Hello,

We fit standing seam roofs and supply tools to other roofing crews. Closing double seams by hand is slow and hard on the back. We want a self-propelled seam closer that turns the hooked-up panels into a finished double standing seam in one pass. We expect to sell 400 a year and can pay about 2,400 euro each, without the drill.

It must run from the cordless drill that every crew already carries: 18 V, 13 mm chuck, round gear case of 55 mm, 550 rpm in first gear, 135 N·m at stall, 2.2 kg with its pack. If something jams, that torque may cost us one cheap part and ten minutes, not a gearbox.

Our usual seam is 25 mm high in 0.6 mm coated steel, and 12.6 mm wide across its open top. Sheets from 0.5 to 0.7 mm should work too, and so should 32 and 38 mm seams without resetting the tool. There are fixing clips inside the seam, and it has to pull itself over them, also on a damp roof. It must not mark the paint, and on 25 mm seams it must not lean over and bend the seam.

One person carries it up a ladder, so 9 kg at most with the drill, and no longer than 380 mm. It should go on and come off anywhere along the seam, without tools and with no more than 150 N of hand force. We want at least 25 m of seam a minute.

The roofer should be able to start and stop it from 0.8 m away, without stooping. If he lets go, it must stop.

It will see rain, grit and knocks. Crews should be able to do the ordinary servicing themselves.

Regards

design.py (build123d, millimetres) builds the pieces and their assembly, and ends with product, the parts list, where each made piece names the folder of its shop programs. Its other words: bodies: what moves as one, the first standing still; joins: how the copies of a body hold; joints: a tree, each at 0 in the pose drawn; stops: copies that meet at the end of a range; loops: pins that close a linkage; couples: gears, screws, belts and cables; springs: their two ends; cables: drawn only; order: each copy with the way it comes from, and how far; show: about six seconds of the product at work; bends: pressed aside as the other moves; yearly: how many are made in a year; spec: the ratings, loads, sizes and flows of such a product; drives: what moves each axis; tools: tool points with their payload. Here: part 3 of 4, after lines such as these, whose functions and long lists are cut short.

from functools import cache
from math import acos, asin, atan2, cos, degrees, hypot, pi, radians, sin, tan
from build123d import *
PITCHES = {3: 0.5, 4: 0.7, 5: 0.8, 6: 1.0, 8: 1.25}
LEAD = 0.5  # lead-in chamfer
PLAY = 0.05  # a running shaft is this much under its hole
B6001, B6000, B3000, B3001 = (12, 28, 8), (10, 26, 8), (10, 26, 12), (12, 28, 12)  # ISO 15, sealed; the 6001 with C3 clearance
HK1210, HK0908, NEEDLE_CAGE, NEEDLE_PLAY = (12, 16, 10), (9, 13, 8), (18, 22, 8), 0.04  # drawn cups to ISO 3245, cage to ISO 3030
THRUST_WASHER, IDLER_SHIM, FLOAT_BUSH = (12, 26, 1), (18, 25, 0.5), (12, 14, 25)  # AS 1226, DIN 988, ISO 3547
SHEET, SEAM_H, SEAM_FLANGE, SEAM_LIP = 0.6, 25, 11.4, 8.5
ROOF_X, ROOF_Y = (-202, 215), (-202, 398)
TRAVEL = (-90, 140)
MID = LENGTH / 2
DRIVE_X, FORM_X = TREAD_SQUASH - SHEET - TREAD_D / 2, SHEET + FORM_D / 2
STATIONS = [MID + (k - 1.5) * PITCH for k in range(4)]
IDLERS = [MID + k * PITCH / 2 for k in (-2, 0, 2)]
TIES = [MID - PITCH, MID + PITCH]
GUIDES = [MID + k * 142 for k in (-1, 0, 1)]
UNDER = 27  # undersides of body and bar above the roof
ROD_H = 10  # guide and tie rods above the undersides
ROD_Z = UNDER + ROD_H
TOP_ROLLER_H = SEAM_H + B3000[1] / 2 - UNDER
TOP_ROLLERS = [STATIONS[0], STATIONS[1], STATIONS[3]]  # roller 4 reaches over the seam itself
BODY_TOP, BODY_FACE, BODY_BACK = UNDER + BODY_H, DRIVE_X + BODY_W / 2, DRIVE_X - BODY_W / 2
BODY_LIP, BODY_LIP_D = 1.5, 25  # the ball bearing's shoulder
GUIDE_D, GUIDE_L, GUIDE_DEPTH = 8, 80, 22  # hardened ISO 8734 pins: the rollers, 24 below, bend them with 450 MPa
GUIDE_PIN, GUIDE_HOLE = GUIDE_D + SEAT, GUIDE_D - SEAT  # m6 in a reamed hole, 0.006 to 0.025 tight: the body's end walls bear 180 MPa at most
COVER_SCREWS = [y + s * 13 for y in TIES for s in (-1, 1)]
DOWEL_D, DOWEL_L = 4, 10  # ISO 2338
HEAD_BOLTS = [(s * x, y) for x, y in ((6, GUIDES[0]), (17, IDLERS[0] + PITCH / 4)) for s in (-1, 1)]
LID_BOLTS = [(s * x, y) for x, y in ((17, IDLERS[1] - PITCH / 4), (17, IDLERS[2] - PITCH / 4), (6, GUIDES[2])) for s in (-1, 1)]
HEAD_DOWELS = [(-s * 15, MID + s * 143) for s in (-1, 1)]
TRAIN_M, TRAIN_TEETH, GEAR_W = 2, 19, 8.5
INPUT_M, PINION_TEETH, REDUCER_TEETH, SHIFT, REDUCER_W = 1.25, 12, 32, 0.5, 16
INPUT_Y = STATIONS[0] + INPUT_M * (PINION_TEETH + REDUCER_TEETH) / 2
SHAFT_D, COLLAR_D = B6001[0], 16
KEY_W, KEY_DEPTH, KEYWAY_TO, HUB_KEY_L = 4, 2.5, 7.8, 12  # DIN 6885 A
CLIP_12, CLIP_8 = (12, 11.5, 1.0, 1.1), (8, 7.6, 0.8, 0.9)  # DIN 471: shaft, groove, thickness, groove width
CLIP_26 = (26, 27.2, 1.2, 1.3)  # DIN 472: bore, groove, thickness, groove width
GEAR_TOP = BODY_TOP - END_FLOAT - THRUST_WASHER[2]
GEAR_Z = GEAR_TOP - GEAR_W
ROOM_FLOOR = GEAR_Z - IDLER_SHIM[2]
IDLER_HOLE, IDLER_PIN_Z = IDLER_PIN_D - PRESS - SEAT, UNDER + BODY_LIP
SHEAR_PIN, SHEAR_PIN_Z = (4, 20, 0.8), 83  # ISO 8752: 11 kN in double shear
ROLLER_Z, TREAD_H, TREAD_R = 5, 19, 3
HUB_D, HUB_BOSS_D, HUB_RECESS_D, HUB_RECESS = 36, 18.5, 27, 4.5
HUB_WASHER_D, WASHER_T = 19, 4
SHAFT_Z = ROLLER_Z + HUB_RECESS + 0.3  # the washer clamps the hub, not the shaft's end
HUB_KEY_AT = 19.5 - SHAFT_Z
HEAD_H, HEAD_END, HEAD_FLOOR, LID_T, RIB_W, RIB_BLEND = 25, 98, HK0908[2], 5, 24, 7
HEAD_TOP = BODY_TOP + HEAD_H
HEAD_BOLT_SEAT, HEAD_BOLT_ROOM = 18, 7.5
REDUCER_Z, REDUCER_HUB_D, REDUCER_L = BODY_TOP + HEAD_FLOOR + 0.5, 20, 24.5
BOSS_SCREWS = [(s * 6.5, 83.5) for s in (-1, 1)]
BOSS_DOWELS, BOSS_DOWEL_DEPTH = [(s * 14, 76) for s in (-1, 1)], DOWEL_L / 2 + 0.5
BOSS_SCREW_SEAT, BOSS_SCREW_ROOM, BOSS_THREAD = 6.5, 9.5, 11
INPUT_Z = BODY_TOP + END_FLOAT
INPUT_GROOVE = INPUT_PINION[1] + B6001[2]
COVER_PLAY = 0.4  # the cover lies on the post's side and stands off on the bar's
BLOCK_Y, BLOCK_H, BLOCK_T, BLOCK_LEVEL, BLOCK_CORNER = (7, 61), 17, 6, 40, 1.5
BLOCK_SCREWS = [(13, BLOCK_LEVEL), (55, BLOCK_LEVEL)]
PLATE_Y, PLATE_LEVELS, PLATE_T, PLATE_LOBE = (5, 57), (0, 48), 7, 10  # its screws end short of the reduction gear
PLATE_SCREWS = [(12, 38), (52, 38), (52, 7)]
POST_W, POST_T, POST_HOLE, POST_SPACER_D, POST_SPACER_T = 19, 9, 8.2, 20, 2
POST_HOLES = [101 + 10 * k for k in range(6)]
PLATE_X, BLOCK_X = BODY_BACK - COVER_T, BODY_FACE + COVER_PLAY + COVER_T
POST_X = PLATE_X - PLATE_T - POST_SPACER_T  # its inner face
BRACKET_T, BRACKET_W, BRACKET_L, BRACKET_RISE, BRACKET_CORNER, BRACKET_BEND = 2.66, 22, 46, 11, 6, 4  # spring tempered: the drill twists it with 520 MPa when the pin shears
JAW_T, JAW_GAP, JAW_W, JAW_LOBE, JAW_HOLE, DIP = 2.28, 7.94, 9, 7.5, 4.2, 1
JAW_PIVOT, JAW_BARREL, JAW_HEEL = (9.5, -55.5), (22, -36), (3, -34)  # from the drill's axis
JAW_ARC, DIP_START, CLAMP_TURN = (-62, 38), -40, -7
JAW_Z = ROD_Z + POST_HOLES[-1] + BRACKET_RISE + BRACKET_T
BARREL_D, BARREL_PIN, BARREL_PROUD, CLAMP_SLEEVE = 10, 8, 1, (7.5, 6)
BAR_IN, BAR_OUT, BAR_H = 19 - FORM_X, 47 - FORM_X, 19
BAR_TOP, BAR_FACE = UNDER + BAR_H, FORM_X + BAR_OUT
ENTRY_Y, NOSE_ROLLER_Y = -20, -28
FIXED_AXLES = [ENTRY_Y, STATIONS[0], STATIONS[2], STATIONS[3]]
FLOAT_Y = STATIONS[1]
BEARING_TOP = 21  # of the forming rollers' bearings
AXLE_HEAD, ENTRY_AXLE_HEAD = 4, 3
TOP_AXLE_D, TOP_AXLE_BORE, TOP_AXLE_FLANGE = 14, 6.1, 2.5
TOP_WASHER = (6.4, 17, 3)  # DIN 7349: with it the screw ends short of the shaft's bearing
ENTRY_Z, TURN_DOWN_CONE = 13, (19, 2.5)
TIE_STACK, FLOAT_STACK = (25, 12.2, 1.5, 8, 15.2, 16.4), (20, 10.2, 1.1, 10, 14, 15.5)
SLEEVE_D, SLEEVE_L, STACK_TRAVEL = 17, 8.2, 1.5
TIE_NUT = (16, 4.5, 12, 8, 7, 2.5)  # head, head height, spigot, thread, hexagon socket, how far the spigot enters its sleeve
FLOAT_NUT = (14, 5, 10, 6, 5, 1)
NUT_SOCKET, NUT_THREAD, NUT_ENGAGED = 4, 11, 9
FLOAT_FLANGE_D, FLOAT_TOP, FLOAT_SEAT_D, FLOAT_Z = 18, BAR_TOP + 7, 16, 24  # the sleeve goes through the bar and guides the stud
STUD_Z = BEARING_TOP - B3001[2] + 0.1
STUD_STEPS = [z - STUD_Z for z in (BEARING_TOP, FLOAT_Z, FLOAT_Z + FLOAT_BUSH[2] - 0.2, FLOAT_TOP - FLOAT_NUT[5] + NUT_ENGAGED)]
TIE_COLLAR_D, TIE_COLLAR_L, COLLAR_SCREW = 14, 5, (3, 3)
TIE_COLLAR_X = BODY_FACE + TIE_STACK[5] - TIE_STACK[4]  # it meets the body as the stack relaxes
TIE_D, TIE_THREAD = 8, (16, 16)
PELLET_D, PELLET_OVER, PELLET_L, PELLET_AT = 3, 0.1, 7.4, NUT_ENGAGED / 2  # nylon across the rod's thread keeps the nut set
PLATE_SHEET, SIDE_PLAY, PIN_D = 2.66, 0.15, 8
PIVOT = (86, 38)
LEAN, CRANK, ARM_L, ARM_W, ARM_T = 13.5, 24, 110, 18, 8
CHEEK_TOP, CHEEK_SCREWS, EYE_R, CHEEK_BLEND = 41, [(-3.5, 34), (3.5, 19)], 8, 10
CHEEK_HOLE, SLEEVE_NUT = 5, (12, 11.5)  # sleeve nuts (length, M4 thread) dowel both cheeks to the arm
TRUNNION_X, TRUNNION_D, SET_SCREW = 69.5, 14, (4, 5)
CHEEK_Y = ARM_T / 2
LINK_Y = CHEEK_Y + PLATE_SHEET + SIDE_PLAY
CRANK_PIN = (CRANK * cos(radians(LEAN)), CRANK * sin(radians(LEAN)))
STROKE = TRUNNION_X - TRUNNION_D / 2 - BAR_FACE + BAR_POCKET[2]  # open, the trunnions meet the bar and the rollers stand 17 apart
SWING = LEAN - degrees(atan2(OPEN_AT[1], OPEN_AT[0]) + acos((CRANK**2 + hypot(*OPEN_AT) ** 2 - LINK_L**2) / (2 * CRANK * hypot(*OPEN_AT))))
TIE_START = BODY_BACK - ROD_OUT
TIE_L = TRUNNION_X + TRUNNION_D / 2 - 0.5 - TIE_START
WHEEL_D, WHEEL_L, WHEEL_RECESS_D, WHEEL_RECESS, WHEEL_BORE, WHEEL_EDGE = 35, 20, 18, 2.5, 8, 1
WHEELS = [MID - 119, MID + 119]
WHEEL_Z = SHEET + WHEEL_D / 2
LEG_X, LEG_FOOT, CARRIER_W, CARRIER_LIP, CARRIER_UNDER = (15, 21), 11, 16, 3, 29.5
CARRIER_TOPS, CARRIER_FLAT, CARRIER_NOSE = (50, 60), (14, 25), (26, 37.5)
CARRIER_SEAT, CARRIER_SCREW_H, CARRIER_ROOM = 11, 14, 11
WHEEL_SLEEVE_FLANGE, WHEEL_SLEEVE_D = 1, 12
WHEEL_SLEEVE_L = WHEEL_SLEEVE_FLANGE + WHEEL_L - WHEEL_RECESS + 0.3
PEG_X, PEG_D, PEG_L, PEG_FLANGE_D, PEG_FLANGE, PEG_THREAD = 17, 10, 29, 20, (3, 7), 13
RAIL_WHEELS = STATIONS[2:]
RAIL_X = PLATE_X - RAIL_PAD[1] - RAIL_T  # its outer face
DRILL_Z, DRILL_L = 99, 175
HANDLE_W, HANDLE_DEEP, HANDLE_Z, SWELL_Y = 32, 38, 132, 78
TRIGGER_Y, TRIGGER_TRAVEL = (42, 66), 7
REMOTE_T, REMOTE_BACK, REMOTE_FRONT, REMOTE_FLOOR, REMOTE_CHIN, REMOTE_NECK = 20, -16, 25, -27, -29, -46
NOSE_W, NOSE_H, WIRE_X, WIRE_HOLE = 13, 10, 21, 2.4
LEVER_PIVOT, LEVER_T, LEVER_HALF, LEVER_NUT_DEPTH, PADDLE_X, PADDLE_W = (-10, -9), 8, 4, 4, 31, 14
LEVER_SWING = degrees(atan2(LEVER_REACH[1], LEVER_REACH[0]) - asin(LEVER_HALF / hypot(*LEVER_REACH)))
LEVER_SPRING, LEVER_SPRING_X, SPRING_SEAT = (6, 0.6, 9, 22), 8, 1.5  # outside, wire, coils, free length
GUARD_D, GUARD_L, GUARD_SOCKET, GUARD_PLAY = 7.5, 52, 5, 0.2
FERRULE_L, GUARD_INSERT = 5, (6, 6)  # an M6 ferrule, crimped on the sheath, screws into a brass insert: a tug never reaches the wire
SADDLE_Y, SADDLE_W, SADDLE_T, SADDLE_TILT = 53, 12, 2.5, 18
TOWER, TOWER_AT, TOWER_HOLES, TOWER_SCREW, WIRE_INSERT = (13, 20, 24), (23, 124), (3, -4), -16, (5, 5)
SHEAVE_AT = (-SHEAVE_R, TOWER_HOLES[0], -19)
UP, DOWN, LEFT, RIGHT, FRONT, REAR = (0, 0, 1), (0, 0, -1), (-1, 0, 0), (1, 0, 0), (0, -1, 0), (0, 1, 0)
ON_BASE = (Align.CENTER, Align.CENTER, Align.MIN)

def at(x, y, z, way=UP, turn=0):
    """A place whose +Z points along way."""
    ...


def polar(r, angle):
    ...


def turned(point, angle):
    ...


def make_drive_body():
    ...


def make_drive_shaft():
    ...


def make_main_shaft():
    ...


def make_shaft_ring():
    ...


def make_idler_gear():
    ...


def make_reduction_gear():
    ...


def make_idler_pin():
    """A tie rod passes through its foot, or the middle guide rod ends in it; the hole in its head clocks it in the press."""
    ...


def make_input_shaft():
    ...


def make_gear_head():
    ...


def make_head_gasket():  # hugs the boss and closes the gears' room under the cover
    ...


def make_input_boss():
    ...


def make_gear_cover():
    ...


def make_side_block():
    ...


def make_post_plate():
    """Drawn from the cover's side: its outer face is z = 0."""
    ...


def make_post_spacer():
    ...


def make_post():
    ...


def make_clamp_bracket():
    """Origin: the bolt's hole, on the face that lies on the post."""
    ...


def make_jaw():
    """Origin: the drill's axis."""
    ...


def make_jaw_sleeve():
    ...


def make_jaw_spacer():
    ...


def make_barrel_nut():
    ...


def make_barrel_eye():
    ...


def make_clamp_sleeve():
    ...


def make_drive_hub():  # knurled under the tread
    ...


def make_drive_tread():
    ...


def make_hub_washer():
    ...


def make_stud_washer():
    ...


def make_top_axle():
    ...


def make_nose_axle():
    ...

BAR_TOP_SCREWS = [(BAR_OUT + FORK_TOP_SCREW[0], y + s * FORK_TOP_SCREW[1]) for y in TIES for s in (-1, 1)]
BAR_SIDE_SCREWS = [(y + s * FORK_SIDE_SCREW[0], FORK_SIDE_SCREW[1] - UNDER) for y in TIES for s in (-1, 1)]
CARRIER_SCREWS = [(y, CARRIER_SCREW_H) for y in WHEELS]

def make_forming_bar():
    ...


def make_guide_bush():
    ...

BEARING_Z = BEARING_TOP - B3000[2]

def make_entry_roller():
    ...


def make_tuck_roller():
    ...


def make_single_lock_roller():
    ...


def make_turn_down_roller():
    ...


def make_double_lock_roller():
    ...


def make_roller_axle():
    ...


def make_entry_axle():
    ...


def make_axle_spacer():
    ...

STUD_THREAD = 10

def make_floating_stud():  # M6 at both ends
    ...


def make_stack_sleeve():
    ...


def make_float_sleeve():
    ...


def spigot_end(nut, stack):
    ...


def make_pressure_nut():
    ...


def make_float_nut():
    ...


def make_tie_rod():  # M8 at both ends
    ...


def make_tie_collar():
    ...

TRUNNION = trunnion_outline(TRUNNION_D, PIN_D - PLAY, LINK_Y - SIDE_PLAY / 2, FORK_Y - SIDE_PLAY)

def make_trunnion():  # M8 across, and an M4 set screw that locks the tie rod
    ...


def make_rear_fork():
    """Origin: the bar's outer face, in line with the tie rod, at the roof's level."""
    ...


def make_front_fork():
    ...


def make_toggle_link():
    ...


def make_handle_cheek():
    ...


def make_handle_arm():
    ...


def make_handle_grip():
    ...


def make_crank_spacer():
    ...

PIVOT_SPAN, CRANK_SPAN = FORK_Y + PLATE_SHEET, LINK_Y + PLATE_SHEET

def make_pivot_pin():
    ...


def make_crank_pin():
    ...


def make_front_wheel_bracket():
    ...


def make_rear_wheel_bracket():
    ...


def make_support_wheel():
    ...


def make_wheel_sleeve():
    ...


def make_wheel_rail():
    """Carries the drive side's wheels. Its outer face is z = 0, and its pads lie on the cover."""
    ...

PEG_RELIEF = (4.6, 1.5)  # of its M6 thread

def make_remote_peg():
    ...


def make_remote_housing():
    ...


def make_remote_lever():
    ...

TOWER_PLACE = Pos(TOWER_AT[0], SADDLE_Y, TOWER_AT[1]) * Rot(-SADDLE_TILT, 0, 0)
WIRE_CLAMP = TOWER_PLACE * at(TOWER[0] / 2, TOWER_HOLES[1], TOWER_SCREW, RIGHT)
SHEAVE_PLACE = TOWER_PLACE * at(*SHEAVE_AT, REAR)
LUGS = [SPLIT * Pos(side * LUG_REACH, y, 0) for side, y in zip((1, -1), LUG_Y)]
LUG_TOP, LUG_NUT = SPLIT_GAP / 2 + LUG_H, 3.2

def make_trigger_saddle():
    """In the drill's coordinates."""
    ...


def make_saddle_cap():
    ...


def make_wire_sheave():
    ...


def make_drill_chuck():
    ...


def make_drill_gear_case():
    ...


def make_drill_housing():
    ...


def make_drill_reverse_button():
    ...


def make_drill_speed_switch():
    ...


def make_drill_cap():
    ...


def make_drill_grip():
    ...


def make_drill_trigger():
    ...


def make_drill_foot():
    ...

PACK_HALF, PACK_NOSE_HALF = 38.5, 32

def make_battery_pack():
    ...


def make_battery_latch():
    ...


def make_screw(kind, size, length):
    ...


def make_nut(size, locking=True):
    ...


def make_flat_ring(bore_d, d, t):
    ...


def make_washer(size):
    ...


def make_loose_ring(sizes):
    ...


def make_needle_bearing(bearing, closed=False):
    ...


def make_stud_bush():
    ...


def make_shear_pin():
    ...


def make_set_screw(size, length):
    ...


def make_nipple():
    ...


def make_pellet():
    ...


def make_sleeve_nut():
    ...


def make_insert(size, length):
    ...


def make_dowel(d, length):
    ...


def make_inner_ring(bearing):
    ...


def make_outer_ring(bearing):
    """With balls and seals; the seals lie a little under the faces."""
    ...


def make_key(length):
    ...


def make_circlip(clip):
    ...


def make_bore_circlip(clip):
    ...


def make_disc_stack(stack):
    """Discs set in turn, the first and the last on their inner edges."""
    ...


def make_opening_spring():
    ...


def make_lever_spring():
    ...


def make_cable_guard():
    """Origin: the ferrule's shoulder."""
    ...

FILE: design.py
# The work: two roof panels, hooked together, with the seam as it stands in the rollers

def seam_section(y, lip, fold):
    """lip: the angle of the outer lip to the flange; fold: how far the flange is turned down."""
    root = (SHEET + 0.1 + SHEET * bool(fold), SEAM_H - 2 * SHEET)  # turned down, the lip lies between web and flange
    on_flange = lambda u, v: (root[0] + turned((u, v), -fold)[0], root[1] + turned((u, v), -fold)[1])
    hinge, (du, dv), (nu, nv) = SEAM_FLANGE - SHEET - 0.1, polar(SEAM_LIP, -lip), polar(SHEET, 90 - lip)
    flange = [(0.3, 2 * SHEET), (hinge + SHEET, 2 * SHEET), (hinge + SHEET, min(nv, 0) - 0.05), (hinge + du + nu, dv + nv), (hinge + du, dv), (hinge, 0), (0.1, 0)]
    corners = [(-SHEET, SHEET / 2), (-SHEET, SEAM_H), (root[0], SEAM_H), *[on_flange(*p) for p in flange], (SHEET, root[1] - 0.15), (SHEET, SHEET / 2)]
    return Wire.make_polygon([(x, y, z) for x, z in corners])


def make_roof_panels():
    stages = [(ROOF_Y[0], 92, 0), (ENTRY_Y - 60, 92, 0), (ENTRY_Y - 22, 118, 0), (ENTRY_Y, 118, 0), (STATIONS[0] - 26, 150, 0), (STATIONS[0], 150, 0), (STATIONS[1] - 28, 179.5, 0), (STATIONS[1] + 25, 179.5, 0),
              (STATIONS[2] - 20, 179.5, 45), (STATIONS[2] + 10, 179.5, 45), (STATIONS[3] - 24, 179.5, 90), (ROOF_Y[1], 179.5, 90)]
    with BuildPart() as roof:
        add(Solid.make_loft([seam_section(*stage) for stage in stages], ruled=True))
        with Locations((sum(ROOF_X) / 2, sum(ROOF_Y) / 2, 0)):
            Box(ROOF_X[1] - ROOF_X[0], ROOF_Y[1] - ROOF_Y[0], SHEET, align=ON_BASE)
    return roof.part


# Places in the assembly

BODY = Pos(DRIVE_X, 0, UNDER)
BAR = Pos(FORM_X, 0, UNDER)
MESH = 90  # every gear has a tooth toward the rear, the pinion a gap toward the front
INPUT_TURN = MESH + 180 / PINION_TEETH
DRILL = Pos(DRIVE_X, INPUT_Y, DRILL_Z)
CLAMP = Pos(DRIVE_X, INPUT_Y, JAW_Z) * Rot(0, 0, CLAMP_TURN)
TOWER_TOP = DRILL * TOWER_PLACE
REMOTE_AT, REMOTE_AXIS, REMOTE_FORWARD = (304, 44, 266), Vector(-0.05, -0.88, 0.47), Vector(-0.2, -0.46, -0.87)
REMOTE = Plane(REMOTE_AT, x_dir=REMOTE_AXIS.cross(REMOTE_FORWARD).cross(REMOTE_AXIS), z_dir=REMOTE_AXIS).location


def on_drive(y, z, turn=MESH):
    return at(DRIVE_X, y, z, UP, turn)


def on_wall(x):
    """Plates drawn in (y, z above the body's underside), with their z = 0 at x."""
    return Plane.YZ.offset(x).location * Pos(0, UNDER, 0)


def upright(y):
    """Plates drawn in (x, z) about the handle's pivot, that reach from y toward the front."""
    return Plane.XZ.offset(-y).location * Pos(*PIVOT, 0)


def on_handle(y):
    return upright(y) * Rot(0, 0, LEAN)


def jaw_places():
    """Right lower, right upper, left lower, left upper: the left ones are turned over."""
    levels = (0, JAW_T + JAW_GAP)
    return [CLAMP * Pos(0, 0, z) for z in levels] + [CLAMP * Pos(0, 0, z + JAW_T) * Rot(0, 180, 0) for z in levels]


def point(place, x=0, y=0, z=0):
    return list((place * Pos(x, y, z)).position)


def way(place, x=0, y=0, z=0):
    return list((place * Pos(x, y, z)).position - place.position)


SIDES = ((-1, FRONT), (1, REAR))
BARREL_Z = JAW_T + JAW_GAP / 2
WHEEL_X = BAR_FACE + LEG_X[1]
WHEEL_PLACES = [*(at(WHEEL_X, y, WHEEL_Z, RIGHT) for y in WHEELS), *(at(RAIL_X, y, WHEEL_Z, LEFT) for y in RAIL_WHEELS)]
GUARDS = [TOWER_TOP * Pos(0, TOWER_HOLES[0], -GUARD_SOCKET), REMOTE * Pos(WIRE_X, 0, NOSE_H - GUARD_SOCKET)]

if __name__ == "__main__":
    drive_shaft, shaft_ring, idler_gear, idler_pin, tie_collar = make_drive_shaft(), make_shaft_ring(), make_idler_gear(), make_idler_pin(), make_tie_collar()
    hub, tread, hub_washer, top_axle, guide_bush = make_drive_hub(), make_drive_tread(), make_hub_washer(), make_top_axle(), make_guide_bush()
    axle, axle_spacer, sleeve, tie_rod, trunnion = make_roller_axle(), make_axle_spacer(), make_stack_sleeve(), make_tie_rod(), make_trunnion()
    tie_stack, pressure_nut, opening_spring, front_fork, rear_fork = make_disc_stack(TIE_STACK), make_pressure_nut(), make_opening_spring(), make_front_fork(), make_rear_fork()
    link, cheek, arm, crank_spacer, pivot_pin, crank_pin = make_toggle_link(), make_handle_cheek(), make_handle_arm(), make_crank_spacer(), make_pivot_pin(), make_crank_pin()
    wheel, wheel_sleeve, jaw, jaw_sleeve, guard, latch = make_support_wheel(), make_wheel_sleeve(), make_jaw(), make_jaw_sleeve(), make_cable_guard(), make_battery_latch()
    top_rollers = [*(at(BODY_FACE + TOP_AXLE_FLANGE, y, UNDER + TOP_ROLLER_H, RIGHT) for y in TOP_ROLLERS), at(-SHEET, NOSE_ROLLER_Y, UNDER + TOP_ROLLER_H, RIGHT)]
    key_out = Pos(SHAFT_D / 2 - KEY_DEPTH, 0, 0)
    assembly = Compound(children=[
        Pos() * make_roof_panels(),  # Roof panels-1
        BODY * make_drive_body(),  # Drive body-1
        on_drive(STATIONS[0], SHAFT_Z) * make_main_shaft(),  # Main shaft-1
        *[on_drive(y, SHAFT_Z) * drive_shaft for y in STATIONS[1:]],  # Drive shaft
        *[on_drive(y, UNDER + BODY_LIP) * make_inner_ring(B6001) for y in STATIONS],  # Shaft bearing inner
        *[on_drive(y, UNDER + BODY_LIP) * make_outer_ring(B6001) for y in STATIONS],  # Shaft bearing outer
        *[on_drive(y, UNDER) * shaft_ring for y in STATIONS],  # Shaft ring
        *[on_drive(y, SHAFT_Z + HUB_KEY_AT) * key_out * make_key(HUB_KEY_L) for y in STATIONS],  # Hub key
        *[on_drive(y, GEAR_TOP) * make_loose_ring(THRUST_WASHER) for y in STATIONS],  # Thrust washer
        on_drive(STATIONS[0], REDUCER_Z) * make_reduction_gear(),  # Reduction gear-1
        at(DRIVE_X, STATIONS[0], SHEAR_PIN_Z, REAR) * make_shear_pin(),  # Shear pin-1
        *[on_drive(y, ROOM_FLOOR) * make_loose_ring(IDLER_SHIM) for y in IDLERS],  # Idler shim
        *[on_drive(y, GEAR_Z) * idler_gear for y in IDLERS],  # Idler gear
        *[on_drive(y, GEAR_Z) * make_needle_bearing(NEEDLE_CAGE) for y in IDLERS],  # Idler bearing
        *[on_drive(y, IDLER_PIN_Z, 0) * idler_pin for y in IDLERS],  # Idler pin
        on_drive(0, BODY_TOP, 0) * make_gear_head(),  # Gear head-1
        on_drive(STATIONS[0], BODY_TOP) * make_needle_bearing(HK1210),  # Head bearing-1
        *[on_drive(y, BODY_TOP) * make_needle_bearing(HK1210, True) for y in STATIONS[1:]],  # Lid bearing
        on_drive(INPUT_Y, BODY_TOP) * make_needle_bearing(HK0908),  # Foot bearing-1
        *[at(DRIVE_X + x, y, z - DOWEL_L / 2) * make_dowel(DOWEL_D, DOWEL_L) for spots, z in ((HEAD_DOWELS, BODY_TOP), (BOSS_DOWELS, HEAD_TOP)) for x, y in spots],  # Dowel
        *[at(DRIVE_X + x, y, BODY_TOP + HEAD_BOLT_SEAT) * make_screw("cap", 4, 25) for x, y in HEAD_BOLTS],  # Head screw
        *[at(DRIVE_X + x, y, BODY_TOP + LID_T) * make_screw("cap", 4, 12) for x, y in LID_BOLTS],  # Lid screw
        on_drive(0, HEAD_TOP, 0) * make_head_gasket(),  # Head gasket-1
        on_drive(INPUT_Y, INPUT_Z, INPUT_TURN) * make_input_shaft(),  # Input shaft-1
        on_drive(INPUT_Y, HEAD_TOP) * make_inner_ring(B6001),  # Input bearing inner-1
        on_drive(INPUT_Y, HEAD_TOP) * make_outer_ring(B6001),  # Input bearing outer-1
        on_drive(INPUT_Y, INPUT_Z + INPUT_GROOVE) * make_circlip(CLIP_12),  # Input circlip-1
        on_drive(0, HEAD_TOP, 0) * make_input_boss(),  # Input boss-1
        *[at(DRIVE_X + x, y, HEAD_TOP + BOSS_SCREW_SEAT) * make_screw("cap", 5, 16) for x, y in BOSS_SCREWS],  # Boss screw
        BODY * Pos(COVER_PLAY / 2, 0, 0) * make_gear_cover(),  # Gear cover-1
        *[at(x, y, ROD_Z, side) * make_screw("button", 4, 8) for x, side in ((PLATE_X, LEFT), (BLOCK_X, RIGHT)) for y in COVER_SCREWS],  # Cover screw
        on_wall(BLOCK_X) * make_side_block(),  # Side block-1
        on_wall(PLATE_X - PLATE_T) * make_post_plate(),  # Post plate-1
        *[at(BLOCK_X + BLOCK_T, y, UNDER + z, RIGHT) * make_screw("sunk", 4, 14) for y, z in BLOCK_SCREWS],  # Block screw
        *[at(PLATE_X - PLATE_T, y, UNDER + z, LEFT) * make_screw("sunk", 4, 14) for y, z in PLATE_SCREWS],  # Plate screw
        *[on_drive(y, ROLLER_Z) * hub for y in STATIONS],  # Drive hub
        *[on_drive(y, ROLLER_Z) * tread for y in STATIONS],  # Drive tread
        *[on_drive(y, ROLLER_Z + HUB_RECESS - WASHER_T) * hub_washer for y in STATIONS],  # Hub washer
        *[at(DRIVE_X, y, ROLLER_Z + HUB_RECESS - WASHER_T, DOWN) * make_screw("sunk", 5, 16) for y in STATIONS],  # Hub screw
        *[at(BODY_FACE, y, UNDER + TOP_ROLLER_H, RIGHT) * top_axle for y in TOP_ROLLERS],  # Top axle
        at(FORM_X + BAR_IN, NOSE_ROLLER_Y, UNDER + TOP_ROLLER_H, LEFT) * make_nose_axle(),  # Nose axle-1
        *[place * make_inner_ring(B3000) for place in top_rollers],  # Top roller inner
        *[place * make_outer_ring(B3000) for place in top_rollers],  # Top roller
        *[place * Pos(0, 0, B3000[2]) * make_flat_ring(*TOP_WASHER) for place in top_rollers[:3]],  # Top washer
        *[place * Pos(0, 0, B3000[2] + TOP_WASHER[2]) * make_screw("button", 6, 25) for place in top_rollers[:3]],  # Top screw
        top_rollers[3] * Pos(0, 0, -1.6) * make_washer(6),  # Nose washer-1
        at(-SHEET - 1.6, NOSE_ROLLER_Y, UNDER + TOP_ROLLER_H, LEFT) * make_screw("button", 6, 30),  # Nose screw-1

        *[at(BODY_FACE - GUIDE_DEPTH, y, ROD_Z, RIGHT) * make_dowel(GUIDE_PIN, GUIDE_L) for y in GUIDES],  # Guide rod
        *[at(BODY_FACE, y, ROD_Z, RIGHT) * opening_spring for y in GUIDES[::2]],  # Opening spring
        *[at(TIE_START, y, ROD_Z, RIGHT) * tie_rod for y in TIES],  # Tie rod
        *[at(TRUNNION_X, y, ROD_Z, REAR) * trunnion for y in TIES],  # Trunnion
        *[at(TRUNNION_X, y + TIE_D / 2 + SET_SCREW[1], ROD_Z, REAR) * make_set_screw(*SET_SCREW) for y in TIES],  # Trunnion set screw
        *[at(TIE_COLLAR_X, y, ROD_Z, RIGHT, -90) * tie_collar for y in TIES],  # Tie collar
        *[at(TIE_COLLAR_X + TIE_COLLAR_L / 2, y, ROD_Z - TIE_D / 2 - COLLAR_SCREW[1], DOWN) * make_set_screw(*COLLAR_SCREW) for y in TIES],  # Collar set screw
        *[at(TIE_START + PELLET_AT, y, ROD_Z, REAR) * make_pellet() for y in TIES],  # Locking pellet
        *[at(BODY_BACK, y, ROD_Z, LEFT) * sleeve for y in TIES],  # Stack sleeve
        *[at(BODY_BACK - SLEEVE_L, y, ROD_Z, LEFT) * tie_stack for y in TIES],  # Pressure spring stack
        *[at(BODY_BACK - SLEEVE_L - TIE_STACK[4], y, ROD_Z, LEFT) * pressure_nut for y in TIES],  # Pressure nut
        BAR * make_forming_bar(),  # Forming bar-1
        *[at(FORM_X + BAR_IN, y, ROD_Z, RIGHT) * guide_bush for y in GUIDES],  # Guide bush
        at(FORM_X, FLOAT_Y, FLOAT_Z) * make_stud_bush(),  # Stud bush-1
        at(FORM_X, ENTRY_Y, ENTRY_Z) * make_entry_roller(),  # Entry roller-1
        at(FORM_X, STATIONS[0], ROLLER_Z) * make_tuck_roller(),  # Tuck roller-1
        at(FORM_X, STATIONS[1], ROLLER_Z) * make_single_lock_roller(),  # Single lock roller-1
        at(FORM_X, STATIONS[2], ROLLER_Z) * make_turn_down_roller(),  # Turn down roller-1
        at(FORM_X, STATIONS[3], ROLLER_Z) * make_double_lock_roller(),  # Double lock roller-1
        at(FORM_X, ENTRY_Y, BEARING_TOP - B6000[2]) * make_inner_ring(B6000),  # Entry bearing inner-1
        at(FORM_X, ENTRY_Y, BEARING_TOP - B6000[2]) * make_outer_ring(B6000),  # Entry bearing outer-1
        *[at(FORM_X, y, BEARING_Z) * make_inner_ring(B3000) for y in FIXED_AXLES[1:]],  # Roller bearing inner
        *[at(FORM_X, y, BEARING_Z) * make_outer_ring(B3000) for y in FIXED_AXLES[1:]],  # Roller bearing outer
        at(FORM_X, FLOAT_Y, BEARING_Z) * make_inner_ring(B3001),  # Float bearing inner-1
        at(FORM_X, FLOAT_Y, BEARING_Z) * make_outer_ring(B3001),  # Float bearing outer-1
        at(FORM_X, STATIONS[2], BEARING_TOP) * make_bore_circlip(CLIP_26),  # Roller circlip-1
        at(FORM_X, ENTRY_Y, BEARING_TOP - B6000[2] - ENTRY_AXLE_HEAD) * make_entry_axle(),  # Entry axle-1
        *[at(FORM_X, y, BEARING_Z - AXLE_HEAD) * axle for y in FIXED_AXLES[1:]],  # Roller axle
        *[at(FORM_X, y, BEARING_TOP) * axle_spacer for y in FIXED_AXLES],  # Axle spacer
        at(FORM_X, ENTRY_Y, BEARING_TOP - B6000[2] - ENTRY_AXLE_HEAD, DOWN) * make_screw("sunk", 6, 30),  # Entry screw-1
        *[at(FORM_X, y, BEARING_Z - AXLE_HEAD, DOWN) * make_screw("sunk", 6, 35) for y in FIXED_AXLES[1:]],  # Axle screw
        at(FORM_X, FLOAT_Y, STUD_Z) * make_floating_stud(),  # Floating stud-1
        at(FORM_X, FLOAT_Y, BEARING_Z - WASHER_T) * make_stud_washer(),  # Stud washer-1
        at(FORM_X, FLOAT_Y, BEARING_Z - WASHER_T, DOWN) * make_screw("sunk", 6, 12),  # Stud screw-1
        at(FORM_X, FLOAT_Y, FLOAT_Z) * make_float_sleeve(),  # Float sleeve-1
        at(FORM_X, FLOAT_Y, FLOAT_TOP) * make_disc_stack(FLOAT_STACK),  # Float spring stack-1
        at(FORM_X, FLOAT_Y, FLOAT_TOP + FLOAT_STACK[4]) * make_float_nut(),  # Float nut-1
        *[Pos(BAR_FACE, y, 0) * front_fork for y in TIES],  # Front fork
        *[Pos(BAR_FACE, y, 0) * rear_fork for y in TIES],  # Rear fork
        *[place * make_screw("button", 4, 10) for place in [*(at(FORM_X + x, y, BAR_TOP + PLATE_SHEET) for x, y in BAR_TOP_SCREWS), *(at(BAR_FACE + PLATE_SHEET, y, UNDER + z, RIGHT) for y, z in BAR_SIDE_SCREWS)]],  # Fork screw
        *[upright(y + dy) * link for y in TIES for dy in (-LINK_Y, LINK_Y + PLATE_SHEET)],  # Toggle link
        *[on_handle(y + dy) * cheek for y in TIES for dy in (-CHEEK_Y, CHEEK_Y + PLATE_SHEET)],  # Handle cheek
        *[on_handle(y + ARM_T / 2) * arm for y in TIES],  # Handle arm
        *[on_handle(y) * at(u, v, CHEEK_Y + PLATE_SHEET) * make_screw("button", 4, 12) for y in TIES for u, v in CHEEK_SCREWS],  # Cheek screw
        *[on_handle(y) * at(u, v, -CHEEK_Y - PLATE_SHEET, DOWN) * make_sleeve_nut() for y in TIES for u, v in CHEEK_SCREWS],  # Cheek nut
        on_handle(TIES[1] - ARM_T / 2) * Pos(0, ARM_L, 0) * make_handle_grip(),  # Handle grip-1
        *[on_handle(y) * at(0, ARM_L, s * ARM_T / 2, (0, 0, s)) * make_screw("button", 8, 20) for y, s in zip(TIES, (1, -1))],  # Grip screw
        *[on_handle(y + (ARM_T - PLAY) / 2) * Pos(CRANK, 0, 0) * crank_spacer for y in TIES],  # Crank spacer
        *[upright(y) * pivot_pin for y in TIES],  # Pivot pin
        *[on_handle(y) * Pos(CRANK, 0, 0) * crank_pin for y in TIES],  # Crank pin
        *[at(PIVOT[0], y + s * PIVOT_SPAN, PIVOT[1], side, 180) * make_circlip(CLIP_8) for y in TIES for s, side in SIDES],  # Pivot circlip
        *[at(PIVOT[0] + CRANK_PIN[0], y + s * CRANK_SPAN, PIVOT[1] + CRANK_PIN[1], side) * make_circlip(CLIP_8) for y in TIES for s, side in SIDES],  # Crank circlip
        Pos(BAR_FACE, WHEELS[0], 0) * make_front_wheel_bracket(),  # Front wheel bracket-1
        Pos(BAR_FACE, WHEELS[1], 0) * make_rear_wheel_bracket(),  # Rear wheel bracket-1
        *[at(BAR_FACE + CARRIER_SEAT, y, UNDER + z, RIGHT) * make_screw("cap", 6, 20) for y, z in CARRIER_SCREWS],  # Bracket screw
        *[place * wheel_sleeve for place in WHEEL_PLACES],  # Wheel sleeve
        *[place * Pos(0, 0, WHEEL_SLEEVE_FLANGE + 0.15) * wheel for place in WHEEL_PLACES],  # Support wheel
        *[place * Pos(0, 0, WHEEL_SLEEVE_L) * make_washer(5) for place in WHEEL_PLACES],  # Wheel washer
        *[place * Pos(0, 0, WHEEL_SLEEVE_L + 1) * make_screw("button", 5, 25) for place in WHEEL_PLACES],  # Wheel screw
        at(BAR_FACE + PEG_X, WHEELS[1], CARRIER_TOPS[1]) * make_remote_peg(),  # Remote peg-1
        on_wall(RAIL_X) * make_wheel_rail(),  # Wheel rail-1
        *[at(RAIL_X, y, ROD_Z, LEFT) * make_screw("button", 8, 22) for y in GUIDES[1:]],  # Rail screw
        at(POST_X, GUIDES[0], ROD_Z, RIGHT) * make_post_spacer(),  # Post spacer-1
        on_wall(POST_X - POST_T) * Pos(GUIDES[0], ROD_H, 0) * make_post(),  # Post-1
        at(POST_X - POST_T, GUIDES[0], ROD_Z, LEFT) * make_screw("button", 8, 30),  # Post screw-1
        Pos(POST_X, GUIDES[0], ROD_Z + POST_HOLES[-1]) * make_clamp_bracket(),  # Clamp bracket-1
        at(POST_X - POST_T, GUIDES[0], ROD_Z + POST_HOLES[-1], LEFT) * make_screw("button", 8, 22),  # Clamp bolt-1
        at(POST_X + BRACKET_T, GUIDES[0], ROD_Z + POST_HOLES[-1], RIGHT) * make_nut(8),  # Clamp nut-1
        *[place * jaw for place in jaw_places()],  # Jaw
        *[place * jaw_sleeve for place in jaw_places()],  # Jaw sleeve
        CLAMP * Pos(0, JAW_PIVOT[1], JAW_T) * make_jaw_spacer(),  # Jaw spacer-1
        *[CLAMP * Pos(s * JAW_PIVOT[0], JAW_PIVOT[1], 2 * JAW_T + JAW_GAP) * make_screw("button", 4, 22) for s in (-1, 1)],  # Jaw screw
        *[CLAMP * at(s * JAW_PIVOT[0], JAW_PIVOT[1], -BRACKET_T, DOWN, 30) * make_nut(4) for s in (-1, 1)],  # Jaw nut
        CLAMP * Pos(*JAW_BARREL, BARREL_Z) * make_barrel_nut(),  # Barrel nut-1
        CLAMP * Pos(-JAW_BARREL[0], JAW_BARREL[1], BARREL_Z) * make_barrel_eye(),  # Barrel eye-1
        CLAMP * at(-JAW_BARREL[0] - BARREL_D / 2, JAW_BARREL[1], BARREL_Z, LEFT) * make_clamp_sleeve(),  # Clamp sleeve-1
        CLAMP * at(-JAW_BARREL[0] - BARREL_D / 2 - CLAMP_SLEEVE[1], JAW_BARREL[1], BARREL_Z, LEFT) * make_screw("cap", 5, 60),  # Clamp screw-1
        DRILL * Rot(0, 0, INPUT_TURN) * make_drill_chuck(),  # Drill chuck-1
        DRILL * make_drill_gear_case(),  # Drill gear case-1
        DRILL * make_drill_housing(),  # Drill housing-1
        DRILL * make_drill_speed_switch(),  # Drill speed switch-1
        DRILL * make_drill_reverse_button(),  # Drill reverse button-1
        DRILL * make_drill_cap(),  # Drill cap-1
        DRILL * make_drill_grip(),  # Drill grip-1
        DRILL * make_drill_trigger(),  # Drill trigger-1
        DRILL * make_drill_foot(),  # Drill foot-1
        DRILL * make_battery_pack(),  # Battery pack-1
        *[DRILL * Pos(s * (PACK_NOSE_HALF + 2.5), 0, 0) * latch for s in (-1, 1)],  # Battery latch
        DRILL * make_trigger_saddle(),  # Trigger saddle-1
        DRILL * make_saddle_cap(),  # Saddle cap-1
        *[DRILL * lug * at(0, 0, -LUG_TOP, DOWN) * make_screw("cap", 4, 16) for lug in LUGS],  # Saddle screw
        *[DRILL * lug * at(0, 0, LUG_TOP - LUG_NUT, UP, 30) * make_nut(4, locking=False) for lug in LUGS],  # Saddle nut
        DRILL * SHEAVE_PLACE * make_wire_sheave(),  # Wire sheave-1
        TOWER_TOP * at(SHEAVE_AT[0], TOWER[1] / 2, SHEAVE_AT[2], REAR) * make_screw("cap", 3, 25),  # Sheave screw-1
        TOWER_TOP * at(SHEAVE_AT[0], -TOWER[1] / 2, SHEAVE_AT[2], FRONT) * make_nut(3),  # Sheave nut-1
        DRILL * WIRE_CLAMP * make_insert(*WIRE_INSERT),  # Wire insert-1
        DRILL * WIRE_CLAMP * Pos(0, 0, 1.5) * make_screw("cap", 5, 8),  # Wire screw-1
        *[place * make_insert(*GUARD_INSERT) for place in GUARDS],  # Guard insert
        *[place * guard for place in GUARDS],  # Cable guard
        REMOTE * Pos(WIRE_X, 0, LEVER_PIVOT[1]) * make_nipple(),  # Wire nipple-1
        REMOTE * make_remote_housing(),  # Remote housing-1
        REMOTE * make_remote_lever(),  # Remote lever-1
        REMOTE * Pos(LEVER_SPRING_X, 0, REMOTE_FLOOR - SPRING_SEAT) * make_lever_spring(),  # Lever spring-1
        REMOTE * at(LEVER_PIVOT[0], REMOTE_T / 2, LEVER_PIVOT[1], REAR) * make_screw("cap", 3, 20),  # Lever screw-1
        REMOTE * at(LEVER_PIVOT[0], LEVER_NUT_DEPTH - REMOTE_T / 2, LEVER_PIVOT[1], FRONT, 30) * make_nut(3),  # Lever nut-1
    ])


def copies(name, numbers):
    return [f"{name}-{k}" for k in (range(1, numbers + 1) if isinstance(numbers, int) else numbers)]


def one(*names):
    return [f"{name}-1" for name in names]


def made(material, finish, *names):
    return {name: {"folder": name.lower().replace(" ", "_"), "material": material, "finish": finish} for name in names}


def bought(what, *names, **more):
    return {name: {"bought": what, **more} for name in names}


def put(what, way, travel=60):
    return {"put": what if isinstance(what, list) else [what], "from": list(way), "travel": travel}


def aside(name, *steps):
    return {"group": name, "steps": [{"put": [steps[0]]}, *steps[1:]]}


def rings(name, k):
    return [f"{name} inner-{k}", f"{name} outer-{k}"]


def hinge(name, on, spot, axis, **more):
    return {"name": name, "type": "hinge", "on": on, "moves": name, "at": list(spot), "axis": list(axis), **more}


def on_cable(body, place, spot, heading):
    return [body, point(place, *spot), way(place, *heading)]


ALLOY, STRONG_ALLOY, STAINLESS, TURNED_STAINLESS = "aluminium 6061-T6", "aluminium 7075-T6", "stainless steel 304", "stainless steel 303"
GEAR_STEEL, SHAFT_STEEL, MILD = "case-hardening steel 16MnCr5", "alloy steel 42CrMo4", "free-cutting steel 11SMnPb30"
BLACK, BRIGHT, HARD = "blackened steel", {"finish": "stainless steel", "material": STAINLESS}, {"finish": "steel", "material": "bearing steel 100Cr6"}
THE_DRILL = "cordless drill: brushless gear motor 18 V, 135 N m at stall, 550 rpm in first gear, spindle lock, 13 mm chuck, 5 Ah battery of lithium cells with protection and thermistor"
FORMERS = ["Entry roller", "Tuck roller", "Single lock roller", "Turn down roller", "Double lock roller"]
DRILL_PARTS = one("Drill housing", "Drill gear case", "Drill cap", "Drill grip", "Drill foot", "Drill speed switch", "Drill reverse button")
TOGGLES = ["front links", "rear links"]
PAIRS = [(1, 2), (3, 4)]
SHAFTS = ["Main shaft-1", *copies("Drive shaft", 3)]
FORM_RINGS = [rings(*bearing) for bearing in (("Entry bearing", 1), ("Roller bearing", 1), ("Float bearing", 1), ("Roller bearing", 2), ("Roller bearing", 3))]
CUPS = ["Head bearing-1", "Foot bearing-1", *copies("Lid bearing", 3)]
RATIO = PINION_TEETH / REDUCER_TEETH

pieces = {
    "Roof panels": {"bought": "standing seam roof panels, 0.6 mm coated steel, 25 mm seam", "material": "galvanised steel DX51D", "finish": "#565d68 paint", "prop": True, "flexible": True},
    **made(ALLOY, "aluminium", "Drive body", "Forming bar", "Gear head", "Input boss", "Side block", "Post plate", "Post spacer", "Post", "Handle arm", "Handle grip", "Front wheel bracket", "Rear wheel bracket", "Wheel rail", "Jaw spacer"),
    **made(STRONG_ALLOY, "black anodised aluminium", "Drive hub"),
    **made(STAINLESS, "stainless steel", "Gear cover", "Front fork", "Rear fork", "Handle cheek"),
    **made("stainless steel 420", "stainless steel", "Toggle link", "Jaw", "Clamp bracket"),
    **made(TURNED_STAINLESS, "stainless steel", "Shaft ring", "Hub washer", "Top axle", "Nose axle", "Wheel sleeve", "Clamp sleeve", "Axle spacer", "Roller axle", "Entry axle", "Stud washer", "Tie collar"),
    **made(GEAR_STEEL, BLACK, "Input shaft", "Reduction gear", "Main shaft", "Drive shaft", "Idler gear", "Idler pin"),
    **made(SHAFT_STEEL, BLACK, "Floating stud", "Tie rod", "Trunnion", "Pivot pin", "Crank pin", *FORMERS),
    **made(MILD, BLACK, "Stack sleeve", "Float sleeve", "Pressure nut", "Float nut", "Barrel nut", "Barrel eye"),
    **made("phosphor bronze", "bronze", "Guide bush", "Wire sheave"),
    **made("acetal (POM)", "black plastic", "Support wheel", "Crank spacer", "Remote peg"),
    **made("TPU", "#d0141e plastic", "Drive tread"),
    **made("rubber NBR", "black rubber", "Jaw sleeve"),
    **made("foam", "black rubber", "Head gasket"),  # closed cells, stands grease
    **made("PA12", "#2b2c30 plastic", "Remote housing", "Remote lever", "Trigger saddle", "Saddle cap"),
    **made(STAINLESS, "stainless steel", "Opening spring", "Lever spring"),
    **bought("BEARING 6001", "Shaft bearing inner", "Shaft bearing outer", "Input bearing inner", "Input bearing outer"),
    **bought("BEARING 6000", "Entry bearing inner", "Entry bearing outer"),
    **bought("double-row ball bearing 3000-2RS 10 x 26 x 12", "Top roller inner", "Top roller", "Roller bearing inner", "Roller bearing outer", **HARD),
    **bought("double-row ball bearing 3001-2RS 12 x 28 x 12", "Float bearing inner", "Float bearing outer", **HARD),
    **bought("drawn cup needle bearing HK 1210, 12 x 16 x 10", "Head bearing", **HARD, grams=5), **bought("drawn cup needle bearing BK 1210, closed end, 12 x 16 x 10", "Lid bearing", **HARD, grams=5),
    **bought("drawn cup needle bearing HK 0908, 9 x 13 x 8", "Foot bearing", **HARD, grams=3), **bought("needle bearing cage K 18 x 22 x 8", "Idler bearing", **HARD, grams=4),
    **bought("hardened thrust washer AS 1226, 12 x 26 x 1", "Thrust washer", **HARD), **bought("shim washer DIN 988 18 x 25 x 0.5", "Idler shim", finish="steel", material="spring steel"),
    **bought("PTFE-lined plain bearing bush ISO 3547, 12 x 14 x 25", "Stud bush", finish="bronze", material="phosphor bronze"),
    **bought("parallel key DIN 6885 A 4 x 4 x 12", "Hub key", finish="steel", material="steel C45"),
    **bought("slotted spring pin ISO 8752 4 x 20", "Shear pin", finish=BLACK, material="spring steel"),
    **bought("circlip DIN 471 12 x 1", "Input circlip", finish=BLACK, material="spring steel", flexible=True),
    **bought("circlip DIN 472 26 x 1.2", "Roller circlip", finish=BLACK, material="spring steel", flexible=True),
    **bought("circlip DIN 471 8 x 0.8", "Pivot circlip", "Crank circlip", finish=BLACK, material="spring steel", flexible=True),
    **bought("disc spring stack, 8 x DIN 2093 A 25", "Pressure spring stack", finish=BLACK, material="spring steel", grams=35),
    **bought("disc spring stack, 10 x DIN 2093 A 20", "Float spring stack", finish=BLACK, material="spring steel", grams=20),
    **bought("INSERT M5x5", "Wire insert"), **bought("INSERT M6x6", "Guard insert"), **bought("ISO4026 M4x5", "Trunnion set screw"), **bought("ISO4026 M3x3", "Collar set screw"), **bought("ISO2338 4x10", "Dowel"),
    **bought("hardened and ground dowel pin ISO 8734 A 8 m6 x 80, 58 HRC", "Guide rod", **HARD),
    **bought("nylon locking pellet 3.1 x 7.4", "Locking pellet", finish="white plastic", material="PA6"),
    **bought("button head sleeve nut M4, 5 x 12", "Cheek nut", **BRIGHT),
    **bought("ISO4762 M4x25", "Head screw"), **bought("ISO4762 M4x12", "Lid screw"), **bought("ISO4762 M5x16", "Boss screw", **BRIGHT), **bought("ISO4762 M6x20", "Bracket screw", **BRIGHT),
    **bought("ISO4762 M5x60", "Clamp screw", **BRIGHT), **bought("ISO4762 M5x8", "Wire screw", **BRIGHT), **bought("ISO4762 M3x20", "Lever screw", **BRIGHT),
    **bought("ISO4762 M4x16", "Saddle screw"), **bought("ISO4032 M4", "Saddle nut", finish=BLACK), **bought("ISO4762 M3x25", "Sheave screw"),
    **bought("ISO7380 M4x8", "Cover screw", **BRIGHT), **bought("ISO7380 M4x10", "Fork screw", **BRIGHT), **bought("ISO7380 M4x12", "Cheek screw", **BRIGHT),
    **bought("ISO7380 M4x22", "Jaw screw", **BRIGHT),
    **bought("ISO7380 M5x25", "Wheel screw", **BRIGHT), **bought("ISO7380 M6x25", "Top screw", **BRIGHT), **bought("ISO7380 M6x30", "Nose screw", **BRIGHT),
    **bought("ISO7380 M8x20", "Grip screw", **BRIGHT), **bought("ISO7380 M8x22", "Clamp bolt", "Rail screw", **BRIGHT), **bought("ISO7380 M8x30", "Post screw", **BRIGHT),
    **bought("ISO10642 M4x14", "Block screw", "Plate screw", **BRIGHT), **bought("ISO10642 M5x16", "Hub screw", **BRIGHT),
    **bought("ISO10642 M6x12", "Stud screw"), **bought("ISO10642 M6x30", "Entry screw"), **bought("ISO10642 M6x35", "Axle screw"),
    **bought("ISO7040 M8", "Clamp nut", **BRIGHT), **bought("ISO10511 M4", "Jaw nut", **BRIGHT), **bought("ISO10511 M3", "Lever nut", "Sheave nut", **BRIGHT),
    **bought("thick washer DIN 7349, 6.4 x 17 x 3", "Top washer", **BRIGHT), **bought("ISO7089 M6", "Nose washer", **BRIGHT), **bought("ISO7089 M5", "Wheel washer", **BRIGHT),
    **bought("end of a 5 mm Bowden cable: crimped M6 ferrule with coil spring guard", "Cable guard", **BRIGHT, grams=8, flexible=True),
    **bought("barrel nipple 4 x 7.5, cast on the Bowden wire", "Wire nipple", finish="steel", material="zinc"),
    **bought(THE_DRILL, "Drill housing", finish="#d8232a plastic", material="PA6-GF30", grams=470), **bought(THE_DRILL, "Drill foot", finish="#d8232a plastic", material="PA6-GF30", grams=90),
    **bought(THE_DRILL, "Drill gear case", finish="#5a5c5e paint", material="aluminium A380", grams=480), **bought(THE_DRILL, "Drill chuck", finish=BLACK, material="steel C45", grams=290),
    **bought(THE_DRILL, "Drill cap", finish="#3a3b3f plastic", material="PA6-GF30", grams=25), **bought(THE_DRILL, "Drill grip", finish="#2c2d30 plastic", material="PA6-GF30", grams=130),
    **bought(THE_DRILL, "Drill trigger", finish="black plastic", material="PA6-GF30", grams=6), **bought(THE_DRILL, "Drill speed switch", "Drill reverse button", finish="black plastic", material="PA6-GF30", grams=2),
    **bought(THE_DRILL, "Battery pack", finish="#141416 plastic", material="PC-ABS", grams=720), **bought(THE_DRILL, "Battery latch", finish="#d8232a plastic", material="PC-ABS", grams=3),
}


def planned(name, *threads):
    pieces[name]["threads"] = [{"male": male, "d": d, "pitch": PITCHES[d], "from": list(start), "to": list(end)} for male, d, start, end in threads]


planned("Tie rod", (True, 8, (0, 0, 0), (0, 0, TIE_THREAD[0])), (True, 8, (0, 0, TIE_L), (0, 0, TIE_L - TIE_THREAD[1])))
planned("Trunnion", (False, 8, (-TRUNNION_D / 2, 0, 0), (TRUNNION_D / 2, 0, 0)), (False, 4, (0, 0, TRUNNION[-1][1]), (0, 0, TIE_D / 2)))
planned("Pressure nut", (False, 8, (0, 0, spigot_end(TIE_NUT, TIE_STACK)), (0, 0, spigot_end(TIE_NUT, TIE_STACK) + NUT_THREAD)))
planned("Float nut", (False, 6, (0, 0, spigot_end(FLOAT_NUT, FLOAT_STACK)), (0, 0, spigot_end(FLOAT_NUT, FLOAT_STACK) + NUT_THREAD)))
planned("Floating stud", (True, 6, (0, 0, STUD_STEPS[3]), (0, 0, STUD_STEPS[2])), (False, 6, (0, 0, 0), (0, 0, STUD_THREAD)))
planned("Cable guard", (True, GUARD_INSERT[0], (0, 0, 0), (0, 0, LEAD - GUARD_INSERT[1])))
planned("Cheek nut", (False, 4, (0, 0, -SLEEVE_NUT[0]), (0, 0, SLEEVE_NUT[1] - SLEEVE_NUT[0])))
planned("Remote peg", (True, 6, (0, 0, -PEG_THREAD), (0, 0, -PEG_RELIEF[1])))
planned("Rear wheel bracket", (False, 6, (PEG_X, 0, CARRIER_TOPS[1]), (PEG_X, 0, CARRIER_TOPS[1] - PEG_THREAD)), (False, 5, (LEG_X[0], 0, WHEEL_Z), (LEG_X[1], 0, WHEEL_Z)))

# The jaws swing on their screws for necks of about 45 to 60, and the bracket takes any of the post's six holes; both stand as set for this drill
bodies = {
    "roof": ["Roof panels-1"],
    "frame": [*one("Drive body", "Gear head", "Head gasket", "Input boss", "Gear cover", "Side block", "Post plate", "Input bearing outer", "Post spacer", "Post", "Post screw",
                   "Clamp bracket", "Clamp bolt", "Clamp nut", "Jaw spacer", "Barrel nut", "Barrel eye", "Clamp sleeve", "Clamp screw", "Battery pack",
                   "Trigger saddle", "Saddle cap", "Sheave screw", "Sheave nut", "Wire insert", "Wire screw", "Guard insert", "Cable guard"), *DRILL_PARTS, *CUPS,
              *[copy for name, count in (("Shaft bearing outer", 4), ("Idler pin", 3), ("Idler shim", 3), ("Dowel", 4), ("Head screw", 4), ("Lid screw", 6), ("Boss screw", 2), ("Cover screw", 8),
                                         ("Block screw", 2), ("Plate screw", 3), ("Top axle", 3), ("Top roller inner", 3), ("Top washer", 3), ("Top screw", 3), ("Guide rod", 3), ("Opening spring", 2), ("Tie rod", 2),
                                         ("Tie collar", 2), ("Collar set screw", 2), ("Trunnion", 2), ("Trunnion set screw", 2), ("Locking pellet", 2), ("Stack sleeve", 2), ("Pressure spring stack", 2), ("Pressure nut", 2),
                                         ("Jaw", 4), ("Jaw sleeve", 4), ("Jaw screw", 2), ("Jaw nut", 2), ("Saddle screw", 2), ("Saddle nut", 2), ("Battery latch", 2),
                                         ("Wheel rail", 1), ("Rail screw", 2), ("Wheel sleeve", (3, 4)), ("Wheel washer", (3, 4)), ("Wheel screw", (3, 4))) for copy in copies(name, count)]],
    "spindle": one("Drill chuck", "Input shaft", "Input bearing inner", "Input circlip"),
    **{f"drive roller {k}": [SHAFTS[k - 1], *[f"{name}-{k}" for name in ("Shaft bearing inner", "Shaft ring", "Thrust washer", "Hub key", "Drive hub", "Drive tread", "Hub washer", "Hub screw")],
                             *one("Reduction gear", "Shear pin") * (k == 1)] for k in (1, 2, 3, 4)},
    **{f"idler {k}": [f"Idler gear-{k}", f"Idler bearing-{k}"] for k in (1, 2, 3)},
    **{f"top roller {k}": [f"Top roller-{k}"] for k in (1, 2, 3, 4)},
    "bar": [*one("Forming bar", "Stud bush", "Nose axle", "Nose screw", "Entry bearing inner", "Entry axle", "Entry screw", "Float spring stack", "Front wheel bracket", "Rear wheel bracket", "Remote peg"),
            "Top roller inner-4", "Nose washer-1", "Float sleeve-1",
            *[copy for name, count in (("Guide bush", 3), ("Roller bearing inner", 3), ("Roller axle", 3), ("Axle spacer", 4), ("Axle screw", 3), ("Front fork", 2), ("Rear fork", 2), ("Fork screw", 8), ("Pivot pin", 2),
                                       ("Pivot circlip", 4), ("Bracket screw", 2), ("Wheel sleeve", 2), ("Wheel washer", 2), ("Wheel screw", 2)) for copy in copies(name, count)]],
    "float": one("Floating stud", "Stud washer", "Stud screw", "Float nut", "Float bearing inner"),
    **{f"forming roller {k + 1}": [f"{name}-1", FORM_RINGS[k][1], *one("Roller circlip") * (k == 3)] for k, name in enumerate(FORMERS)},
    **{f"support wheel {k}": [f"Support wheel-{k}"] for k in (1, 2, 3, 4)},
    "handle": ["Handle grip-1", *copies("Handle arm", 2), *copies("Handle cheek", 4), *copies("Cheek screw", 4), *copies("Cheek nut", 4), *copies("Grip screw", 2), *copies("Crank spacer", 2)],
    **{name: [*copies("Toggle link", PAIRS[k]), f"Crank pin-{k + 1}", *copies("Crank circlip", PAIRS[k])] for k, name in enumerate(TOGGLES)},
    "remote": [*one("Remote housing", "Lever spring", "Lever screw", "Lever nut"), "Guard insert-2", "Cable guard-2"],
    "remote lever": one("Remote lever", "Wire nipple"),
    "sheave": ["Wire sheave-1"],
    "trigger": ["Drill trigger-1"],
}

joins = [
    *[[f"Shaft bearing outer-{k}", "Drive body-1", "press"] for k in (1, 2, 3, 4)],
    *[[f"Shaft bearing inner-{k}", SHAFTS[k - 1], "press"] for k in (1, 2, 3, 4)],
    *[[f"{a}-{k}", b, "press"] for k in (1, 2, 3) for a, b in (("Idler pin", "Drive body-1"), ("Guide rod", "Drive body-1"), ("Guide bush", "Forming bar-1"))],
    *[[cup, "Gear head-1", "press"] for cup in CUPS],
    *[[*one(a, b), "press"] for a, b in (("Input bearing outer", "Input boss"), ("Input bearing inner", "Input shaft"), ("Shear pin", "Main shaft"), ("Shear pin", "Reduction gear"),
                                         ("Stud bush", "Float sleeve"), ("Float sleeve", "Forming bar"))],
    *[[f"Locking pellet-{k}", f"Tie rod-{k}", "press"] for k in (1, 2)],
    *[[f"Dowel-{k}", "Drive body-1" if k < 3 else "Gear head-1", "press"] for k in (1, 2, 3, 4)],
    *[[outer, f"{name}-1", "press"] for name, (_, outer) in zip(FORMERS, FORM_RINGS)],
    *[[f"{a}-{k}", f"{b}-{k}", "overmould"] for k in (1, 2, 3, 4) for a, b in (("Drive tread", "Drive hub"), ("Jaw sleeve", "Jaw"))],
    *[[sleeve, "Drill gear case-1", "clamp"] for sleeve in copies("Jaw sleeve", 4)],
    *[[half, "Drill grip-1", "clamp"] for half in one("Trigger saddle", "Saddle cap")],
    # The inserts are melted in with a hot tip
    ["Wire insert-1", "Trigger saddle-1", "press"], ["Guard insert-1", "Trigger saddle-1", "press"], ["Guard insert-2", "Remote housing-1", "press"],
]

joints = [
    {"name": "travel", "type": "slide", "on": "roof", "moves": "frame", "at": [0, MID, SEAM_H], "axis": list(FRONT), "range": list(TRAVEL), "comes_out": True},
    hinge("spindle", "frame", (DRIVE_X, INPUT_Y, HEAD_TOP), DOWN),
    *[hinge(f"drive roller {k + 1}", "frame", (DRIVE_X, y, ROD_Z), UP) for k, y in enumerate(STATIONS)],
    *[hinge(f"idler {k + 1}", "frame", (DRIVE_X, y, GEAR_Z + GEAR_W / 2), UP) for k, y in enumerate(IDLERS)],
    # The 0.2 below zero is the toggles' dead centre, which the disc stacks take up
    {"name": "bar", "type": "slide", "on": "frame", "moves": "bar", "at": [FORM_X, MID, ROD_Z], "axis": list(RIGHT), "range": [-0.2, STROKE]},
    *[hinge(f"top roller {k + 1}", "frame" if y > 0 else "bar", (B3000[2] / 2 - SHEET, y, UNDER + TOP_ROLLER_H), RIGHT) for k, y in enumerate([*TOP_ROLLERS, NOSE_ROLLER_Y])],
    {"name": "float", "type": "slide", "on": "bar", "moves": "float", "at": [FORM_X, FLOAT_Y, ROD_Z], "axis": list(DOWN), "range": [0, STACK_TRAVEL]},
    *[hinge(f"forming roller {k + 1}", "float" if y == FLOAT_Y else "bar", (FORM_X, y, BEARING_TOP - 5), UP) for k, y in enumerate([ENTRY_Y, *STATIONS])],
    *[hinge(f"support wheel {k + 1}", "bar", (WHEEL_X + WHEEL_L / 2, y, WHEEL_Z), RIGHT) for k, y in enumerate(WHEELS)],
    *[hinge(f"support wheel {k + 3}", "frame", (RAIL_X - WHEEL_L / 2, y, WHEEL_Z), RIGHT) for k, y in enumerate(RAIL_WHEELS)],
    hinge("handle", "bar", (PIVOT[0], MID, PIVOT[1]), REAR, range=[0, SWING]),
    *[hinge(name, "handle", (PIVOT[0] + CRANK_PIN[0], y, PIVOT[1] + CRANK_PIN[1]), REAR) for name, y in zip(TOGGLES, TIES)],
    {"name": "remote", "type": "ball", "on": "frame", "moves": "remote", "at": point(REMOTE, WIRE_X, 0, NOSE_H), "axis": way(REMOTE, z=1), "slack": True, "holds_by": "hand"},
    hinge("remote lever", "remote", point(REMOTE, LEVER_PIVOT[0], 0, LEVER_PIVOT[1]), way(REMOTE, y=1), range=[0, LEVER_SWING]),
    hinge("sheave", "frame", point(DRILL * SHEAVE_PLACE), way(DRILL * SHEAVE_PLACE, z=1)),
    {"name": "trigger", "type": "slide", "on": "frame", "moves": "trigger", "at": point(DRILL, 0, SADDLE_Y, HANDLE_Z - HANDLE_DEEP / 2), "axis": list(UP), "range": [0, TRIGGER_TRAVEL]},
]

couples = [
    {"follows": "drive roller 1", "drive": "spindle", "ratio": RATIO, "between": ["Reduction gear-1", "Input shaft-1"]},
    *[couple for k in (1, 2, 3) for couple in (
        {"follows": f"idler {k}", "drive": f"drive roller {k}", "ratio": -1, "between": [f"Idler gear-{k}", SHAFTS[k - 1]]},
        {"follows": f"drive roller {k + 1}", "drive": f"idler {k}", "ratio": -1, "between": [SHAFTS[k], f"Idler gear-{k}"]})],
    {"follows": "trigger", "drive": "remote lever", "ratio": TRIGGER_TRAVEL / LEVER_SWING, "cable": True},
]

# The screws of hubs, grip, saddle, post plate and top rollers get medium threadlocker, the guide rods retaining compound; rollers 4 and 5 stay free to come off.
# Each ball bearing is pressed into its seat by its outer ring; its shaft is then pressed in against a sleeve under the inner ring. The needles' journals slide in.
# The gears' rooms and the needles get 25 g of lithium grease NLGI 2 EP, the gear head's face a film of flange sealant. More grease goes in once a year with the boss lifted.
order = [
    {"put": ["Drive body-1"]},
    *[put(rings("Shaft bearing", k), UP) for k in (1, 2, 3, 4)], put(SHAFTS, UP, 80), put(copies("Thrust washer", 4), UP), put(copies("Idler shim", 3), UP),
    put(copies("Idler gear", 3), UP), put(copies("Idler bearing", 3), UP), put(copies("Idler pin", 3), UP), put(copies("Dowel", 2), UP),
    aside("head", "Gear head-1", put(CUPS, UP), put(copies("Dowel", (3, 4)), UP)), put("@head", UP), put([*copies("Head screw", 4), *copies("Lid screw", 6)], UP),
    put("Reduction gear-1", UP), put("Shear pin-1", FRONT, 30),
    aside("boss", "Input boss-1", put(rings("Input bearing", 1), DOWN), put("Input shaft-1", DOWN), put("Input circlip-1", UP)), put("@boss", UP), put(copies("Boss screw", 2), UP),
    put("Head gasket-1", UP), put("Gear cover-1", UP, 110), put(copies("Cover screw", 4), LEFT), put(copies("Cover screw", range(5, 9)), RIGHT),

    put("Side block-1", RIGHT), put(copies("Block screw", 2), RIGHT), put("Post plate-1", LEFT), put(copies("Plate screw", 3), LEFT),
    put(copies("Shaft ring", 4), DOWN), put(copies("Hub key", 4), REAR, 6),
    *[step for k in (1, 2, 3, 4) for step in (aside(f"roller {k}", f"Drive hub-{k}", put(f"Drive tread-{k}", DOWN)), put(f"@roller {k}", DOWN))],
    put(copies("Hub washer", 4), DOWN), put(copies("Hub screw", 4), DOWN),
    put(copies("Top axle", 3), RIGHT), *[put([f"Top roller inner-{k}", f"Top roller-{k}"], RIGHT) for k in (1, 2, 3)], put(copies("Top washer", 3), RIGHT), put(copies("Top screw", 3), RIGHT),
    put(copies("Guide rod", 3), RIGHT), put(copies("Opening spring", 2), RIGHT, 70),
